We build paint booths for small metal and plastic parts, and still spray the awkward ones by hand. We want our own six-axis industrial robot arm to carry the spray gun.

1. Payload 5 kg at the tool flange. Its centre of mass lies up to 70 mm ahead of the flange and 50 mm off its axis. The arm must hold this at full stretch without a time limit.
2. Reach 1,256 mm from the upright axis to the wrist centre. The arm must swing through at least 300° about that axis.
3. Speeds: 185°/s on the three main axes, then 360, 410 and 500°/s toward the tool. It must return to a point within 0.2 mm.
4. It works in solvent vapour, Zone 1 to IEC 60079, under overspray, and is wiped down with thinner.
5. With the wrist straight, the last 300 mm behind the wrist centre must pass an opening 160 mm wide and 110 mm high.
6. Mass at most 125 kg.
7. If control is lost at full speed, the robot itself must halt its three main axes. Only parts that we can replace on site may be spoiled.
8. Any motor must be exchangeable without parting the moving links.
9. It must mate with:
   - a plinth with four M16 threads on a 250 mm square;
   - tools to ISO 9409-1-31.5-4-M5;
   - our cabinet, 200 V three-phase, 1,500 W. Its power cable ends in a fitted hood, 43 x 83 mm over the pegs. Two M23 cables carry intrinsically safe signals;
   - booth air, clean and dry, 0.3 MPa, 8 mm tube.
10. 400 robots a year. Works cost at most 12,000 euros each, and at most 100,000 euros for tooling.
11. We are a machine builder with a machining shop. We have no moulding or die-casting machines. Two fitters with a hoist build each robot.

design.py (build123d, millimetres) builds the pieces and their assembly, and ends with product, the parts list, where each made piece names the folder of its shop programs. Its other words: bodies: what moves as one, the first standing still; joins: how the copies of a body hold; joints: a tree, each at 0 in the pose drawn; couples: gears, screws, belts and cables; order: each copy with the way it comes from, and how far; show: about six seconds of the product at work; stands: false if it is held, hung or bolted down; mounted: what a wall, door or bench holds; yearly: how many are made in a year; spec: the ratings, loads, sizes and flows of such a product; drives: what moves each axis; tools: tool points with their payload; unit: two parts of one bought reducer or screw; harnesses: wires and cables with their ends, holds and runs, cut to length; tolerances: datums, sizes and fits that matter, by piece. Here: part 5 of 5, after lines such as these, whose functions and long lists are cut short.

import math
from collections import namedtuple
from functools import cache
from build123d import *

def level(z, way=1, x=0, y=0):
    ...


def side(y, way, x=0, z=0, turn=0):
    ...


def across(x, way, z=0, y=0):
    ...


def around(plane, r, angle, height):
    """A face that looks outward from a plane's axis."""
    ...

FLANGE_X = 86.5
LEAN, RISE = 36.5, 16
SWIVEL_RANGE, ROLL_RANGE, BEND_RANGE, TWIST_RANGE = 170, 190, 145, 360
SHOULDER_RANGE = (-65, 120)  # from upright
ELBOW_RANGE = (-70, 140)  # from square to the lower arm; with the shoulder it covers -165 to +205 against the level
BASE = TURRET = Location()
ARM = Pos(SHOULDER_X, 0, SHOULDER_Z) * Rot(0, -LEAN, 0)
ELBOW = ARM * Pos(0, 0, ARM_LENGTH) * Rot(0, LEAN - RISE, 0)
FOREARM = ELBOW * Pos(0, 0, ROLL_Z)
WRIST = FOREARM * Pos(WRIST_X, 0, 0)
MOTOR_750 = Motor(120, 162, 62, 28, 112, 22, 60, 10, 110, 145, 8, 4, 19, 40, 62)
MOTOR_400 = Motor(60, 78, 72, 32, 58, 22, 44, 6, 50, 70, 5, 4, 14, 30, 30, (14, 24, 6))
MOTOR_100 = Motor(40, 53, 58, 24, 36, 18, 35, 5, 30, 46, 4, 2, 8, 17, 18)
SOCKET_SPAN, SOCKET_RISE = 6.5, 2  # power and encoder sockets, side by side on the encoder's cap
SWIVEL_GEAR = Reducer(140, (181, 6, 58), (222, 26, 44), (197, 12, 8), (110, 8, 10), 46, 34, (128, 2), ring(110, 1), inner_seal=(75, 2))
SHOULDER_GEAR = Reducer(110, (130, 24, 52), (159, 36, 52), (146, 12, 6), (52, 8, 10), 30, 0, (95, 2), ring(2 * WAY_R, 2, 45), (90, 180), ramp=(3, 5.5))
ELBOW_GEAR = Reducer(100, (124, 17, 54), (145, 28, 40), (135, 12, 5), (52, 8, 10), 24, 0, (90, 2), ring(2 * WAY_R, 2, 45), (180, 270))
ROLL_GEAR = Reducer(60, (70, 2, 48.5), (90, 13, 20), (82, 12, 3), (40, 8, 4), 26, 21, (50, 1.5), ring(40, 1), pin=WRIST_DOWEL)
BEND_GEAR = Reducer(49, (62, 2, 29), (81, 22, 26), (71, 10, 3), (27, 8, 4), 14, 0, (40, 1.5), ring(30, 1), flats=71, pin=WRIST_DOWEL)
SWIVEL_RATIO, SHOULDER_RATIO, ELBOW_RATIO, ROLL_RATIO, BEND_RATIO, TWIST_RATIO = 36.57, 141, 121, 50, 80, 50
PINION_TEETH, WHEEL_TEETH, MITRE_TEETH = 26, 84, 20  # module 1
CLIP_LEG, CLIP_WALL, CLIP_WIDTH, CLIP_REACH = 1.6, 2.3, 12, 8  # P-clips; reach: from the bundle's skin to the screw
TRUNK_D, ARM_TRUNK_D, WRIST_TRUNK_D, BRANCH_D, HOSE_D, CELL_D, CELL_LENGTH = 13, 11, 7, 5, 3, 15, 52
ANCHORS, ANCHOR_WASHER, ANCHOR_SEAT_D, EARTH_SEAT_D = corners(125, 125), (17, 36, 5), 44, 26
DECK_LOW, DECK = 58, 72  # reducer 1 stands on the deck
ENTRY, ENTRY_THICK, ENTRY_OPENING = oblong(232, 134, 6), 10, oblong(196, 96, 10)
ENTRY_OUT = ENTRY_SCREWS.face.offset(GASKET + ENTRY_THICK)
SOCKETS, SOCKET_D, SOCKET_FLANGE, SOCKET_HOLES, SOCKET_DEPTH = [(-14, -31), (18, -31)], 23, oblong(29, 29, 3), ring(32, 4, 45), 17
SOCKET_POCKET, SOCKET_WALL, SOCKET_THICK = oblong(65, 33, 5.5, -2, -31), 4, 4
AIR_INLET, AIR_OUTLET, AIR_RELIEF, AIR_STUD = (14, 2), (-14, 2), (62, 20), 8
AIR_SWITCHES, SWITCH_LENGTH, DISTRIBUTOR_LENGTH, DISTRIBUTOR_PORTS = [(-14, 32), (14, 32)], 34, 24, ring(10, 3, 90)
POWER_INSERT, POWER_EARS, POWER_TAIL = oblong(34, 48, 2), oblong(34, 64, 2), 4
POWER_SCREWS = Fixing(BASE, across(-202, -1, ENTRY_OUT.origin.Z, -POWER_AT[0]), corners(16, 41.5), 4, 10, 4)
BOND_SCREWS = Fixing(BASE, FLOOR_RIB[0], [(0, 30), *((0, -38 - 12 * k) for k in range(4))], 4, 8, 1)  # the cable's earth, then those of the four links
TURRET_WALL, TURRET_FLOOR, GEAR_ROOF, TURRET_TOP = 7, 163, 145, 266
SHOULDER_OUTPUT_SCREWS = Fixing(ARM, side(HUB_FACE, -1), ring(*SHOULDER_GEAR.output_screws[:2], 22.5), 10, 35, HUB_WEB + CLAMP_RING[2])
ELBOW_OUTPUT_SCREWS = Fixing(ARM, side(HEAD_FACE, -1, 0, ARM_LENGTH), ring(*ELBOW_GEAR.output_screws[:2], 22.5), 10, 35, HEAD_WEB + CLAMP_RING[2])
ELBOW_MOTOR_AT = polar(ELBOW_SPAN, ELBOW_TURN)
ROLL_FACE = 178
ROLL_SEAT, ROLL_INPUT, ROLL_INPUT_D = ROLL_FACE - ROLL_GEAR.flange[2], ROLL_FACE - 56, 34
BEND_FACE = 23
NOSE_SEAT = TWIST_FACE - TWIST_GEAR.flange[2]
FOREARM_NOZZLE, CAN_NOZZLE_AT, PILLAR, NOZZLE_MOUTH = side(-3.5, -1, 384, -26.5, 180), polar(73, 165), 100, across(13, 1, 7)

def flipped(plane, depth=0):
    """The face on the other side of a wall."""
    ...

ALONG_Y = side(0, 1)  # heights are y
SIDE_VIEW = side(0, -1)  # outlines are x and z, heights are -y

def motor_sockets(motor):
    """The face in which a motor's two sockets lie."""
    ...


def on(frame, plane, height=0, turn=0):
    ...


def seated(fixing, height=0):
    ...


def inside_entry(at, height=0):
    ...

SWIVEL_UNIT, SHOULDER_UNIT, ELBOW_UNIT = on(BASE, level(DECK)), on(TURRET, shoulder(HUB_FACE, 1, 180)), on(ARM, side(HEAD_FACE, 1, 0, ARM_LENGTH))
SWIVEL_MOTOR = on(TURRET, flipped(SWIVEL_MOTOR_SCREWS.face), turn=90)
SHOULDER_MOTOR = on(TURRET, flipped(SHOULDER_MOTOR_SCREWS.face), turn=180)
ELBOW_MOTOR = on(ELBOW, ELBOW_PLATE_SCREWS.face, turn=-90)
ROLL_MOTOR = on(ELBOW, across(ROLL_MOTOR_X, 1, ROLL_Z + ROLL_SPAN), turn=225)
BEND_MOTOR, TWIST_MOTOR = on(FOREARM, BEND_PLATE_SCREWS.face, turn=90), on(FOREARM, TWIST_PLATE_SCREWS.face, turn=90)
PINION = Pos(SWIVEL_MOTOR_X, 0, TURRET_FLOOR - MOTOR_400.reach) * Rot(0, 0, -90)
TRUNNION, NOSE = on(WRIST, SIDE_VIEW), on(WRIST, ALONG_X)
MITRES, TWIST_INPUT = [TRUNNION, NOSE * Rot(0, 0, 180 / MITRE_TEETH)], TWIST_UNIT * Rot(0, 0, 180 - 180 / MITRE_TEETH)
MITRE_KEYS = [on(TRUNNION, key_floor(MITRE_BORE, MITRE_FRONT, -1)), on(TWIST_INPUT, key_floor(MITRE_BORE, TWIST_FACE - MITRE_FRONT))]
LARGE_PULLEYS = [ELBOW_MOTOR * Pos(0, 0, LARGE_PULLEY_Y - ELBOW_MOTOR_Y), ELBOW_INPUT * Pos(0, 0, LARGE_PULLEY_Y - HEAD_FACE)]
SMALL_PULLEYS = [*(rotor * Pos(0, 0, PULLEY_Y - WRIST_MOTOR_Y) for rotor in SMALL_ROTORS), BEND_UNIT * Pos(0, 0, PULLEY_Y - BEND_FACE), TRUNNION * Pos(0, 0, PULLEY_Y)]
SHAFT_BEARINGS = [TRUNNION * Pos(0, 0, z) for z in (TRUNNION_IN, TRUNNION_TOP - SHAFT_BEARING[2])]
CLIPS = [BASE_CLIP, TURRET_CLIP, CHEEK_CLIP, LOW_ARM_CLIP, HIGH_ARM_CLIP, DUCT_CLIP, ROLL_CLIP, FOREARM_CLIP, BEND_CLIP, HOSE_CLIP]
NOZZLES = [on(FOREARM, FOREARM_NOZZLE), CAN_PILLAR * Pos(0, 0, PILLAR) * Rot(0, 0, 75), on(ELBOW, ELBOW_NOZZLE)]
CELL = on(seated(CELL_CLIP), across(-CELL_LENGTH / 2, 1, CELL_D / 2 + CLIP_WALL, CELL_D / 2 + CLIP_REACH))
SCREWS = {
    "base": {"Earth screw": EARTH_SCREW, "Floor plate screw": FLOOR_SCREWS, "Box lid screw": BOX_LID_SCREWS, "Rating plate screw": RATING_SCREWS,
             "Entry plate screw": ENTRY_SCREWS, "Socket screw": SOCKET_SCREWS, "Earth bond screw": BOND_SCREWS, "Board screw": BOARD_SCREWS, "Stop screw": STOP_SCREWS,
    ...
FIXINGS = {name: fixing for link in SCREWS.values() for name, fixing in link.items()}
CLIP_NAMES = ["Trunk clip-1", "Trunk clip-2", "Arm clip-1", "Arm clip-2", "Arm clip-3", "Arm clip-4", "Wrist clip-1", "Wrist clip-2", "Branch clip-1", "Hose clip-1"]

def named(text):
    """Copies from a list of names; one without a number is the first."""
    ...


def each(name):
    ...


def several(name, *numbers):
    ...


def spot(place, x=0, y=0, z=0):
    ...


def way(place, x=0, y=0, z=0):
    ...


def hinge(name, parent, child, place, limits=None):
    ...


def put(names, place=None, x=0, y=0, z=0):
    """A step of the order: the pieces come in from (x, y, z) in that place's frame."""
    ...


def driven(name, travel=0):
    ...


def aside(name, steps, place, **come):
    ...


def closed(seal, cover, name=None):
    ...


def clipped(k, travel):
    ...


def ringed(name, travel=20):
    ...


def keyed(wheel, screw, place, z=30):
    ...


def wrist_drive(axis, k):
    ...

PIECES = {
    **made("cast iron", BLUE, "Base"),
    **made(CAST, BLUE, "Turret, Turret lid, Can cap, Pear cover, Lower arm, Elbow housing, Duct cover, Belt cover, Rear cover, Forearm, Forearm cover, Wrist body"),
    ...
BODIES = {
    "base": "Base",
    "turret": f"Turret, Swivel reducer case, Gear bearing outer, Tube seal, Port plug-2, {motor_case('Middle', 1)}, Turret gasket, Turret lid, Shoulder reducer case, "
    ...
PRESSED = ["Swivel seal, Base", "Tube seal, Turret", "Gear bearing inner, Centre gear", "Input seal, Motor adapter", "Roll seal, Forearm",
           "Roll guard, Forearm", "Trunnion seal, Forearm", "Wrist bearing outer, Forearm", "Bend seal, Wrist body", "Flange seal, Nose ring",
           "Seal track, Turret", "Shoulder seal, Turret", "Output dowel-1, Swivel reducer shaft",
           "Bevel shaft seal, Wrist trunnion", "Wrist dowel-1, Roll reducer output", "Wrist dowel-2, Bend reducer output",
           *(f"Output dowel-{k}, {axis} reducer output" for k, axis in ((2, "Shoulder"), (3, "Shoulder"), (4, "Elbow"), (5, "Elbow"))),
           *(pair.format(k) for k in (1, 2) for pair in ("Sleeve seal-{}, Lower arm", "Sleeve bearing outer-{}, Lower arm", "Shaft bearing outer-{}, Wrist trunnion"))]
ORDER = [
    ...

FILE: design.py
    driven("Bend case screw"), put("Bend clamp ring", WRIST, y=-100), driven("Bend output screw", 100), ringed("Twist case"),
    *aside("twist reducer", [put("Twist reducer case, Twist reducer output, Twist reducer input"), put("Mitre spacer", WRIST, x=-40), put("Mitre shim-2", WRIST, x=-20),
                             put("Mitre key-2", MITRE_KEYS[1], z=20), *keyed("Mitre gear-2", "Small set screw-7", MITRES[1], -20)], WRIST, x=70),
    *aside("nose", [put("Nose ring"), put("Flange seal", WRIST, x=20)], WRIST, x=20), driven("Nose screw"), put("Tool flange", WRIST, x=20), driven("Flange screw"),
    *aside("trunnion", [put("Wrist trunnion"), put("Bevel shaft seal", TRUNNION, z=-20), put("Shaft bearing inner-1, Shaft bearing outer-1", TRUNNION, z=-20),
                        put("Shaft bearing inner-2, Shaft bearing outer-2", TRUNNION, z=20), put("Bevel shaft", TRUNNION, z=-60),
                        put("Mitre shim-1", TRUNNION, z=-20), put("Mitre key-1", MITRE_KEYS[0], z=20), *keyed("Mitre gear-1", "Small set screw-6", TRUNNION, -20),
                        put("Pulley spacer", TRUNNION, z=30), put("Pulley key", TRUNNION, x=20),
                        *keyed("Small plain pulley-2", "Small set screw-5", TRUNNION), ringed("Trunnion", 40)], TRUNNION, z=60),
    driven("Trunnion screw"), put("Entry gasket", BASE, x=-20),
    {"group": "power socket", "steps": [put("Socket bracket"), put("Power socket housing, Power socket, Power socket lever", BASE, x=-30), driven("Power socket screw", 60)]},
    *aside("entry plate", [put("Entry plate"), put("Air distributor", BASE, x=30), put("Air inlet", BASE, x=-30), put("Safety valve", BASE, x=-30),
                           put("Flow switch", BASE, x=30), put("Exhaust valve", BASE, x=-30), put("Pressure switch-1, Pressure switch-2", BASE, x=30),
                           put(several("Standoff", 1, 2, 3, 4), BASE, x=20), put("Battery board", BASE, x=20), driven("Board screw"),
                           put("Battery clip", BASE, x=30), driven("Battery clip screw", 30), put("Backup battery", BASE, y=-60)], BASE, x=-60),
    driven("Entry plate screw"),
    # The harnesses are drawn in here, through the box's lid. Their lugs are then screwed down, their sockets set in, and the clips closed round them.
    driven("Earth bond screw", 150),
    *[{"put": [f"Signal socket-{k}"], "path": [[80, 0, 0], [0, 0, 140]]} for k in (1, 2)], driven("Socket screw"),
    {"put": ["@power socket"], "path": [[0, 0, 8], [-25, -15, 0], [0, 0, 140]]}, driven("Socket bracket screw", 150),
    driven("Turret bond screw"), driven("Arm bond screw", 90), driven("Elbow bond screw", 30), driven("Forearm bond screw", 70),
    *[step for k, travel in enumerate((60, 60, 30, 90, 90, 30, 60, 70, 70, 30)) for step in clipped(k, travel)],
    *wrist_drive("Bend", 2), *wrist_drive("Twist", 3), put("Gland gasket", BASE, x=-20),
    *aside("gland plate", [put("Gland plate"), put("Cable gland", BASE, x=-30), put("Gland nut", BASE, x=20)], BASE, x=-40), driven("Gland plate screw", 40),
    *closed("Floor gasket", "Floor plate"), *closed("Box gasket", "Box lid"), *closed("Turret gasket", "Turret lid"), *closed("Can gasket", "Can cap"),
    *closed("Pear gasket", "Pear cover"), *closed("Hatch gasket", "Arm hatch"), *closed("Duct gasket", "Duct cover"), *closed("Belt cover gasket", "Belt cover"),
    *closed("Top gasket", "Top cover"), *closed("Rear gasket", "Rear cover"),
    *closed("Forearm gasket-1", "Forearm cover-1", "Right cover screw"), *closed("Forearm gasket-2", "Forearm cover-2", "Left cover screw"),
    *[{"put": [f"Anchor {part}-{k + 1}"], "path": [[0, 0, 30], [0, y, 0]]} for k, (_, y) in enumerate(ANCHORS) for part in ("washer", "screw")]]

# Supply rails; the amplifiers, brake relays, barriers and the two-channel stop circuit are in the controller's cabinet.
#   200 V three-phase, one amplifier an axis, by the power socket: 4.4 A to the shoulder, 2.8 A to swivel and elbow, 0.9 A to each wrist motor; three times that at peak.
#   24 V, one relay an axis, by the power socket: 0.3 A to each brake. A stop or a loss of purge pressure drops both rails.
#   5 V, intrinsically safe, by the signal sockets: 0.1 A and a data pair to each encoder.
#   3.6 V from the backup battery, through the battery board: 20 uA to each encoder.
#   Supply, data and battery each have a twisted pair of fine single wires, as a screened cable would not bear the twist of swivel and roll.
#   The switches' pairs stay in the box; they are screened, and earthed in the signal sockets' shells.
#   Earth: by the power socket's first-make contact to the base, and from there by a wire each to turret, lower arm, elbow housing and forearm.
#   Each motor also has an earth wire beside its phases. The gun has its own earth lead.
#   Purge air: three tubes, to the forearm, the motor can and the elbow's belt room, from where it flows back through the links to the base. At 0.3 MPa they
#   bring 36, 56 and 37 litres a minute, which leave by the flow switch and the exhaust valve; the purge time counts only while that switch is made,
#   so no tube may be shut. At 0.02 to 0.04 MPa the valve is shut, and each pressure switch holds one channel of the stop circuit.
AXES = {"S": (SWIVEL_MOTOR, MOTOR_400, "AWG20", 2.8), "L": (SHOULDER_MOTOR, MOTOR_750, "AWG18", 4.4), "U": (ELBOW_MOTOR, MOTOR_400, "AWG20", 2.8),
        "R": (ROLL_MOTOR, MOTOR_100, "AWG24", 0.9), "B": (BEND_MOTOR, MOTOR_100, "AWG24", 0.9), "T": (TWIST_MOTOR, MOTOR_100, "AWG24", 0.9)}
ENCODERS = dict(zip(AXES, named("Middle motor encoder-1, Large motor encoder, Middle motor encoder-2, Small motor encoder-1, Small motor encoder-2, Small motor encoder-3")))
ARM_AXES, WRIST_AXES = "SLUR", "BT"


def plug(copy, kind, place, **more):
    return {"on": copy, "by": kind, "at": spot(place), "out": way(place, z=1), "row": way(place, x=1), **more}


def motor_plugs(axis):
    mouth = on(AXES[axis][0], motor_sockets(AXES[axis][1]))
    return {f"{axis} {use}": plug(ENCODERS[axis], kind, mouth * Pos(u, 0), keyed="axis letter on a marker sleeve")
            for use, kind, u in (("motor", "Micro-Fit 2x3", -SOCKET_SPAN), ("encoder", "JST GH 6", SOCKET_SPAN))}


def motor_wires(axis, start, end):
    """Start and end are a plug and the number of pins before this axis' first."""
    size, amps = AXES[axis][2:]
    leads = [("U", size, "red", amps), ("V", size, "white", amps), ("W", size, "black", amps), ("PE", size, "green-yellow", 0), ("BK+", "AWG26", "yellow", 0.3), ("BK-", "AWG26", "grey", 0.3)]
    return [[f"{axis}_{net}", *(f"{name}.{first + n}" for name, first in (start, end)), f"{gauge} PTFE flex {colour}", a] for n, (net, gauge, colour, a) in enumerate(leads, 1)]


def switch_pair(net, socket, first, switch):
    return {"kind": "2x0.08 screened twisted pair robot cable", "d": 3.5, "from": socket, "to": switch,
            "cores": [[net + pole, str(first + n), str(n), colour, 0.01] for n, (pole, colour) in enumerate(zip("AB", ("blue", "white")), 1)]}


def pair(nets, gauge, colours, amps, start, end):
    return [[net, *(f"{name}.{first + n}" for name, first in (start, end)), f"{gauge} PTFE flex twisted pair {colour}", amps]
            for n, (net, colour) in enumerate(zip(nets, colours), 1)]


def encoder_wires(axis, signal, battery, end):
    return [*pair((f"{axis}_5V", f"{axis}_0V"), "AWG26", ("red", "black"), 0.1, signal, end),
            *pair((f"{axis}_D+", f"{axis}_D-"), "AWG28", ("blue", "white"), 0.02, (signal[0], signal[1] + 2), (end[0], end[1] + 2)),
            *pair((f"BAT_{axis}", "GND"), "AWG28", ("orange", "brown"), 0.001, battery, (end[0], end[1] + 4))]


def goal(axis, use):
    """Where the arm's harness takes an axis' leads: to its motor, or to the plug of the wrist's harness."""
    return (f"wrist {use}", 6 * WRIST_AXES.index(axis)) if axis in WRIST_AXES else (f"{axis} {use}", 0)


def earth_wire(start, end, gauge="AWG18"):
    return ["PE", start, end, f"{gauge} PTFE flex green-yellow"]


def hose(start, end):
    return {"kind": "PU hose 3x2", "d": HOSE_D, "from": start, "to": end}


def inline(way, **mates):
    """One half of each plug pair, and of the hose's push-in union; they lie in the elbow's cross barrel, behind the duct cover."""
    ends = {}
    for use, kind, r, angle in (("motor", "Micro-Fit 2x7", 23.5, 255), ("encoder", "DF11 2x7", 25.5, 198), ("air", "fitting", 27.7, 164)):
        mouth = on(ELBOW, around(side(0, -1, *ELBOW_MOTOR_AT), r, angle, 86)) * Rot(way * 90, 0, 0)
        ends[f"wrist {use}"] = plug("Elbow housing-1", kind, mouth, **{word: f"{harness}.wrist {use}" for word, harness in mates.items()})
    return ends


def earth_ring(copy, place, **out):
    return {"on": copy, "by": "ring M4", "at": spot(place), "out": way(place, **out), "row": way(place, z=1), "after": copy}


def held(k):
    clip = CLIPS[k]
    return {"by": CLIP_NAMES[k], "at": spot(seated(clip), 0, clip.d / 2 + CLIP_REACH, clip.d / 2 + CLIP_WALL), "along": way(seated(clip), x=1),
            "after": f"Clip screw-{k + 1}"}


def led(frame, *points):
    return [spot(frame, *point) for point in points]


def trunk(*via):
    return {"via": list(via), "cover": "braid"}


def twisted(*via):
    return {"via": list(via), "cover": "twisted"}


def branches(start, axis, lengths, points):
    return [twisted(start, length, *points, f"{axis} {use}") for use, length in zip(("motor", "encoder"), lengths)]


def bond(link, **out):
    return {f"{link.lower()} bond": earth_ring(f"{link} bond screw-1", seated(FIXINGS[f"{link} bond screw"]), **out)}


def nozzle(k):
    return plug(f"Purge nozzle-{k + 1}", "fitting", on(NOZZLES[k], NOZZLE_MOUTH))


# Through swivel and roll the leads lie loose and greased, with no braid, so that each twists by itself: about 1000 degrees a metre over the stretch along
# the axis, where these wires bear 2000 and more. They fill a fifth of either bore. The motors' plugs pass every bore, one after the other, so both
# harnesses are made and tested on the bench, with their sockets on.
EARTHS, ROOMS = ("main", "turret", "arm", "elbow", "forearm"), ("forearm", "can", "elbow")
HARNESSES = [
    {"name": "Arm", "after": "Entry plate screw-1",
     "ends": {"power": plug("Power socket housing-1", "heavy-duty 42", on(BASE, flipped(POWER_SCREWS.face, POWER_TAIL)) * Rot(0, 0, 90), drawn="Power socket-1", amps=10),
              **{f"signal {k}": plug("Entry plate-1", "M23 17", inside_entry(at, SOCKET_DEPTH + SOCKET_WALL - ENTRY_THICK), drawn=f"Signal socket-{k}", keyed="the insert's coding")
                 for k, at in enumerate(SOCKETS, 1)},
              **{name: plug(copy, "JST XH 2", inside_entry(at, SWITCH_LENGTH), keyed="name on a marker sleeve") for name, copy, at in (
                  ("switch 1", "Pressure switch-1", AIR_SWITCHES[0]), ("switch 2", "Pressure switch-2", AIR_SWITCHES[1]), ("flow", "Flow switch-1", AIR_OUTLET))},
              **{f"{room} air": plug("Air distributor-1", "fitting", inside_entry(AIR_INLET, DISTRIBUTOR_LENGTH) * Pos(*at)) for room, at in zip(ROOMS, DISTRIBUTOR_PORTS)},
              "can nozzle": nozzle(1), "elbow nozzle": nozzle(2),
              **{f"{link} earth": earth_ring(screw, seated(BOND_SCREWS) * Pos(*at), x=1) for link, screw, at in zip(EARTHS, each("Earth bond screw"), BOND_SCREWS.points)},
              **bond("Turret", x=-1), **bond("Arm", y=-1), **bond("Elbow", x=1), "backup": {"board": "Battery board-1", "ref": "J3"}, **inline(-1),
              **{name: end for axis in ARM_AXES for name, end in motor_plugs(axis).items()}},
     "holds": {**{name: held(k) for k, name in enumerate(("deck", "turret", "cheek", "arm low", "arm high", "duct"))}, "belt room": held(9),
               "safe": {"at": [-215, -8, 66], "along": [1, 0, 0]}, "box": {"at": [-150, 0, 42], "along": [1, 0, 0]}, "barrel": {"at": spot(ELBOW, 30, -128, 126), "along": [0, 1, 0]}},
     "runs": [{"via": ["power", 145, [-178, 66, 68], [-186, 40, 42], [-176, 8, 42], "box"], "cover": "sleeve"},
              ["power", 140, [-184, 58, 76], [-190, 32, 56], [-224, 30, 30], "main earth"],
              *(["box", length, f"{link} earth"] for link, length in zip(EARTHS[1:], (120, 125, 135, 140))),
              *({"via": [name, length, "safe"], "cover": "blue sleeve"} for name, length in (("signal 1", 115), ("signal 2", 115), ("backup", 135))),
              *([name, length, "safe"] for name, length in (("switch 1", 105), ("switch 2", 100), ("flow", 88))), *([f"{room} air", 95, "safe"] for room in ROOMS),
              {"via": ["safe", 75, "box"], "cover": "blue sleeve"}, trunk("box", 75, "deck"),
              ["deck", 365, [-30, 0, 34], [0, 0, 62], [0, 0, 165], [2, 10, 230], [4, -8, 272], "turret"],
              *branches("turret", "S", (148, 150), [[20, -66, 270], [0, -84, 272], [-44, -66, 277]]),
              *branches("turret", "L", (425, 430), [[26, -72, 256], [40, -66, 208], [64, 0, 198], [78, 64, 212], [124, 84, 238], [122, 146, 274]]),
              ["turret", 425, [26, -74, 256], [40, -68, 204], [64, 0, 194], [80, 62, 200], [128, 84, 230], [142, 130, 222], [140, 166, 230], "can nozzle"],
              ["turret", 90, [34, -68, 262], [58, -62, 256], "turret bond"],
              trunk("turret", 235, [28, -76, 256], [46, -104, 218], [68, -150, 208], [94, -182, 216], "cheek"),
              trunk("cheek", 410, [172, -180, 263], [198, -145, 279], [200, -98, 280], *led(ARM, (4, -56, 42), (22, -42, 140)), "arm low"),
              trunk("arm low", 61, "arm high"), ["arm low", 40, "arm bond"],
              trunk("arm high", 395, *led(ARM, (24, -40, 400), (8, -44, 482)), *led(ELBOW, (0, -80, 0), (0, -114, 2), (10, -146, 38)), "duct"),
              trunk("duct", 60, "barrel"), ["barrel", 40, "elbow bond"],
              *branches("barrel", "U", (190, 195), led(ELBOW, (26, -92, 144), (14, -52, 148), (-8, -24, 142), (-18, 6, 138))),
              twisted("barrel", 120, *led(ELBOW, (32, -92, 144), (24, -48, 148)), "R motor"),
              twisted("barrel", 140, *led(ELBOW, (26, -92, 144), (12, -58, 144), (4, -38, 145), (11, -23, 145)), "R encoder"),
              ["barrel", 342, *led(ELBOW, (35, -80, 114), (41, -34, 106), (34, 2, 97), (25, 40, 88), (22, 98, 88), (0, 120, 84), (-20, 131, 64)), "belt room",
               95, *led(ELBOW, (-44, 134, -10)), "elbow nozzle"],
              *(["barrel", length, f"wrist {use}"] for use, length in (("motor", 46), ("encoder", 48), ("air", 54)))],
     "wires": [*(wire for k, axis in enumerate(AXES) for wire in motor_wires(axis, ("power", 6 * k), goal(axis, "motor"))),
               *(wire for k, axis in enumerate(AXES) for wire in encoder_wires(axis, (f"signal {k // 3 + 1}", 4 * (k % 3)), ("backup", 2 * k), goal(axis, "encoder"))),
               earth_wire("power.PE", "main earth.1", "AWG14"),
               *(earth_wire(f"{link} earth.1", end) for link, end in zip(EARTHS[1:], ("turret bond.1", "arm bond.1", "elbow bond.1", "wrist motor.13")))],
     "cables": [switch_pair("PS1", "signal 1", 12, "switch 1"), switch_pair("PS2", "signal 2", 12, "switch 2"), switch_pair("FS", "signal 1", 14, "flow"),
                *(hose(f"{room} air", end) for room, end in zip(ROOMS, ("wrist air", "can nozzle", "elbow nozzle")))]},
    {"name": "Wrist", "after": "Entry plate screw-1",
     "ends": {**inline(1, mates="Arm"), "forearm nozzle": nozzle(0), **bond("Forearm", x=1), **{name: end for axis in WRIST_AXES for name, end in motor_plugs(axis).items()}},
     "holds": {name: held(k) for k, name in enumerate(("roll", "forearm", "rib"), 6)},
     "runs": [*([f"wrist {use}", length, "roll"] for use, length in (("motor", 60), ("encoder", 55), ("air", 57))),
              ["roll", 290, *led(FOREARM, (34, -3, -3), (70, -6, -14), (108, 0, 0), (190, 0, 0)), "forearm"],
              ["forearm", 145, *led(FOREARM, (268, -14, -10), (290, -12, -28), (340, -11, -28)), "forearm nozzle"],
              ["forearm", 65, *led(FOREARM, (272, -6, -8)), "forearm bond"],
              trunk("forearm", 100, *led(FOREARM, (276, -11, 26)), "rib"),
              *branches("rib", "B", (135, 125), led(FOREARM, (352, -20, 33))),
              *branches("forearm", "T", (105, 100), led(FOREARM, (268, -2, 20), (290, 20, 35)))],
     "wires": [*(wire for axis in WRIST_AXES for wire in motor_wires(axis, goal(axis, "motor"), (f"{axis} motor", 0))), earth_wire("wrist motor.13", "forearm bond.1"),
               *(wire for k, axis in enumerate(WRIST_AXES) for wire in encoder_wires(axis, ("wrist encoder", 6 * k), ("wrist encoder", 6 * k + 4), (f"{axis} encoder", 0)))],
     "cables": [hose("wrist air", "forearm nozzle")]},
    {"name": "Battery", "after": "Entry plate screw-1",
     "ends": {"cell": {"on": "Backup battery-1", "by": "lead", "at": spot(CELL, z=CELL_LENGTH), "out": way(CELL, z=1), "row": [1, 0, 0], "pitch": 2},
              "board": {"board": "Battery board-1", "ref": "J1"}},
     "runs": [{"via": ["cell", 60, [-296, -40, 68], "board"], "cover": "twisted"}],
     "wires": [["CELL", "cell.1", "board.1", "AWG26 red", 0.001], ["GND", "cell.2", "board.2", "AWG26 black", 0.001]]}]


def dowel_holes(face, gear):
    """They are reamed in the set-up that bores the reducer's pilot."""
    return [{"at": spot(face.location, u, v, -gear.pin.length / 4), "d": gear.pin.d, "size": "H7", "position": gear.pin.play / 2} for u, v in gear.dowels]


def pilot_bore(face, gear):
    return {"at": spot(face.location, gear.output / 2, 0, 0.5), "size": "H8", "position": 0.08}


def reducer_seats(*seats):
    """The first seat's face and pilot are the datums."""
    face, gear = seats[0]
    return {"datums": [spot(face.location, y=5 - gear.output / 2), pilot_bore(face, gear)["at"]],
            "features": [feature for seat in seats for feature in (pilot_bore(*seat), *dowel_holes(*seat))]}


TOLERANCES = {"Base": reducer_seats((level(DECK), SWIVEL_GEAR)),
              "Lower arm": reducer_seats((flipped(SHOULDER_OUTPUT_SCREWS.face), SHOULDER_GEAR), (flipped(ELBOW_OUTPUT_SCREWS.face), ELBOW_GEAR)),
              "Forearm": reducer_seats((across(ROLL_FACE, -1), ROLL_GEAR)), "Wrist body": reducer_seats((side(BEND_FACE, 1), BEND_GEAR))}

product = {
    "name": "Six-axis industrial painting robot arm",
    "yearly": 400,
    "pieces": PIECES,
    "bodies": {body: named(names) + [copy for name in SCREWS.get(body, ()) for copy in each(name)] for body, names in BODIES.items()},
    "joins": [*([*named(pair), "press"] for pair in PRESSED), ["Backup battery-1", "Battery clip-1", "clamp"],
              *([f"{pad} buffer-{k}", seat, "glue"] for pad, seat in (("Stop", "Swivel stop-1"), ("Shoulder", "Shoulder stop-1")) for k in (1, 2)),
              *([f"Shaft bearing inner-{k}", "Bevel shaft-1", "glue"] for k in (1, 2))],  # retaining compound
    "joints": [
        hinge("swivel", "base", "turret", SWIVEL_UNIT, (-SWIVEL_RANGE, SWIVEL_RANGE)),
        hinge("shoulder", "turret", "lower arm", on(ARM, ALONG_Y), [limit + LEAN for limit in SHOULDER_RANGE]),
        hinge("elbow", "lower arm", "elbow housing", on(ELBOW, SIDE_VIEW), [limit + LEAN - RISE for limit in ELBOW_RANGE]),
        hinge("roll", "elbow housing", "forearm", on(FOREARM, across(ROLL_FACE, 1)), (-ROLL_RANGE, ROLL_RANGE)),
        hinge("bend", "forearm", "wrist", TRUNNION, (-BEND_RANGE, BEND_RANGE)),
        hinge("twist", "wrist", "flange", on(WRIST, across(FLANGE_X, 1)), (-TWIST_RANGE, TWIST_RANGE)),
        hinge("swivel input", "turret", "swivel input", Pos(0, 0, GEAR_ROOF)),
        hinge("swivel rotor", "turret", "swivel rotor", PINION),
        hinge("shoulder rotor", "turret", "shoulder rotor", SHOULDER_MOTOR),
        hinge("elbow input", "elbow housing", "elbow input", LARGE_PULLEYS[1]),
        hinge("elbow rotor", "elbow housing", "elbow rotor", ELBOW_MOTOR),
        hinge("roll input", "elbow housing", "roll input", on(FOREARM, across(ROLL_SEAT, 1))),
        hinge("roll rotor", "elbow housing", "roll rotor", ROLL_MOTOR),
        hinge("bend input", "forearm", "bend input", SMALL_PULLEYS[3]),
        hinge("bend rotor", "forearm", "bend rotor", BEND_MOTOR),
        hinge("twist input", "wrist", "twist input", on(WRIST, across(NOSE_SEAT, 1))),
        hinge("bevel shaft", "wrist", "bevel shaft", SHAFT_BEARINGS[0]),
        hinge("twist rotor", "forearm", "twist rotor", TWIST_MOTOR)],
    "couples": [
        {"follows": "swivel input", "drive": "swivel", "ratio": -SWIVEL_RATIO, "between": named("Centre gear, Swivel reducer case"), "unit": True},
        {"follows": "swivel rotor", "drive": "swivel input", "ratio": -WHEEL_TEETH / PINION_TEETH, "between": named("Swivel pinion, Centre gear")},
        {"follows": "shoulder rotor", "drive": "shoulder", "ratio": -SHOULDER_RATIO, "between": named("Shoulder input gear, Shoulder reducer output"), "unit": True},
        {"follows": "elbow input", "drive": "elbow", "ratio": ELBOW_RATIO, "between": named("Elbow reducer input, Elbow reducer case"), "unit": True},
        {"follows": "elbow rotor", "drive": "elbow input", "between": named("Large pulley-1, Large plain pulley"), "belt": "Elbow belt-1"},
        {"follows": "roll input", "drive": "roll", "ratio": -ROLL_RATIO, "between": named("Roll reducer input, Roll reducer output"), "unit": True},
        {"follows": "roll rotor", "drive": "roll input", "between": named("Small pulley-1, Roll pulley"), "belt": "Roll belt-1"},
        {"follows": "bend input", "drive": "bend", "ratio": BEND_RATIO, "between": named("Bend reducer input, Bend reducer output"), "unit": True},
        {"follows": "bend rotor", "drive": "bend input", "between": named("Small pulley-2, Small plain pulley-1"), "belt": "Bend belt-1"},
        {"follows": "twist input", "drive": "twist", "ratio": -TWIST_RATIO, "between": named("Twist reducer input, Twist reducer output"), "unit": True},
        {"follows": "bevel shaft", "drive": "twist input", "ratio": -1, "between": named("Mitre gear-1, Mitre gear-2")},
        # The twist motor also turns with the bend axis, as its drive says
        {"follows": "twist rotor", "drive": "bevel shaft", "between": named("Small pulley-3, Small plain pulley-2"), "belt": "Twist belt-1"}],
    "drives": [{"joint": joint, "by": [f"{size} motor stator-{k}", f"{size} motor rotor-{k}"], "rated": rated, "peak": peak, "speed": speed, "brake": True, **more}
               for joint, size, k, rated, peak, speed, more in (
                   ("swivel", "Middle", 1, 120, 350, 185, {}), ("shoulder", "Large", 1, 270, 800, 185, {}), ("elbow", "Middle", 2, 118, 350, 185, {}),
                   ("roll", "Small", 1, 19, 56, 360, {}), ("bend", "Small", 2, 16, 43, 410, {}), ("twist", "Small", 3, 3.5, 8.3, 500, {"with": "bend"}))],
    "tools": [{"on": "Tool flange-1", "at": spot(WRIST, FLANGE_X), "payload_kg": 5}],
    "harnesses": HARNESSES,
    "tolerances": TOLERANCES,
    "order": ORDER,
    "show": [{"move": {"shoulder": 45, "elbow": 5, "bend": 25, "swivel": -45}, "seconds": 1.2},
             {"move": {"swivel": 40, "roll": 50, "twist": -50}, "seconds": 1.2, "steady": True},
             {"move": {"shoulder": 68, "elbow": 8, "bend": 45}, "seconds": 0.5},
             {"move": {"swivel": -45, "roll": -50, "twist": 50}, "seconds": 1.2, "steady": True},
             {"move": {"swivel": 0, "shoulder": 72, "elbow": 75, "roll": 0, "bend": -105, "twist": 330}, "seconds": 1.2},
             {"move": {"swivel": 0, "shoulder": 0, "elbow": 0, "roll": 0, "bend": 0, "twist": 0}, "seconds": 1.2}],
    "stands": False,
    "mounted": ["Base-1", *(f"Anchor screw-{k + 1}" for k in range(len(ANCHORS)))],
    "spec": {"grams": 110000, "volts": 200, "watts": 1500, "mates": [["Tool flange-1", "PCD 31.5"]],
             "flows": [{"of": "air", "bar": 0.45, "in": spot(jet, z=11), "out": spot(ENTRY_OUT.location, *AIR_OUTLET, 20), "bore": 2} for jet in NOZZLES]}}
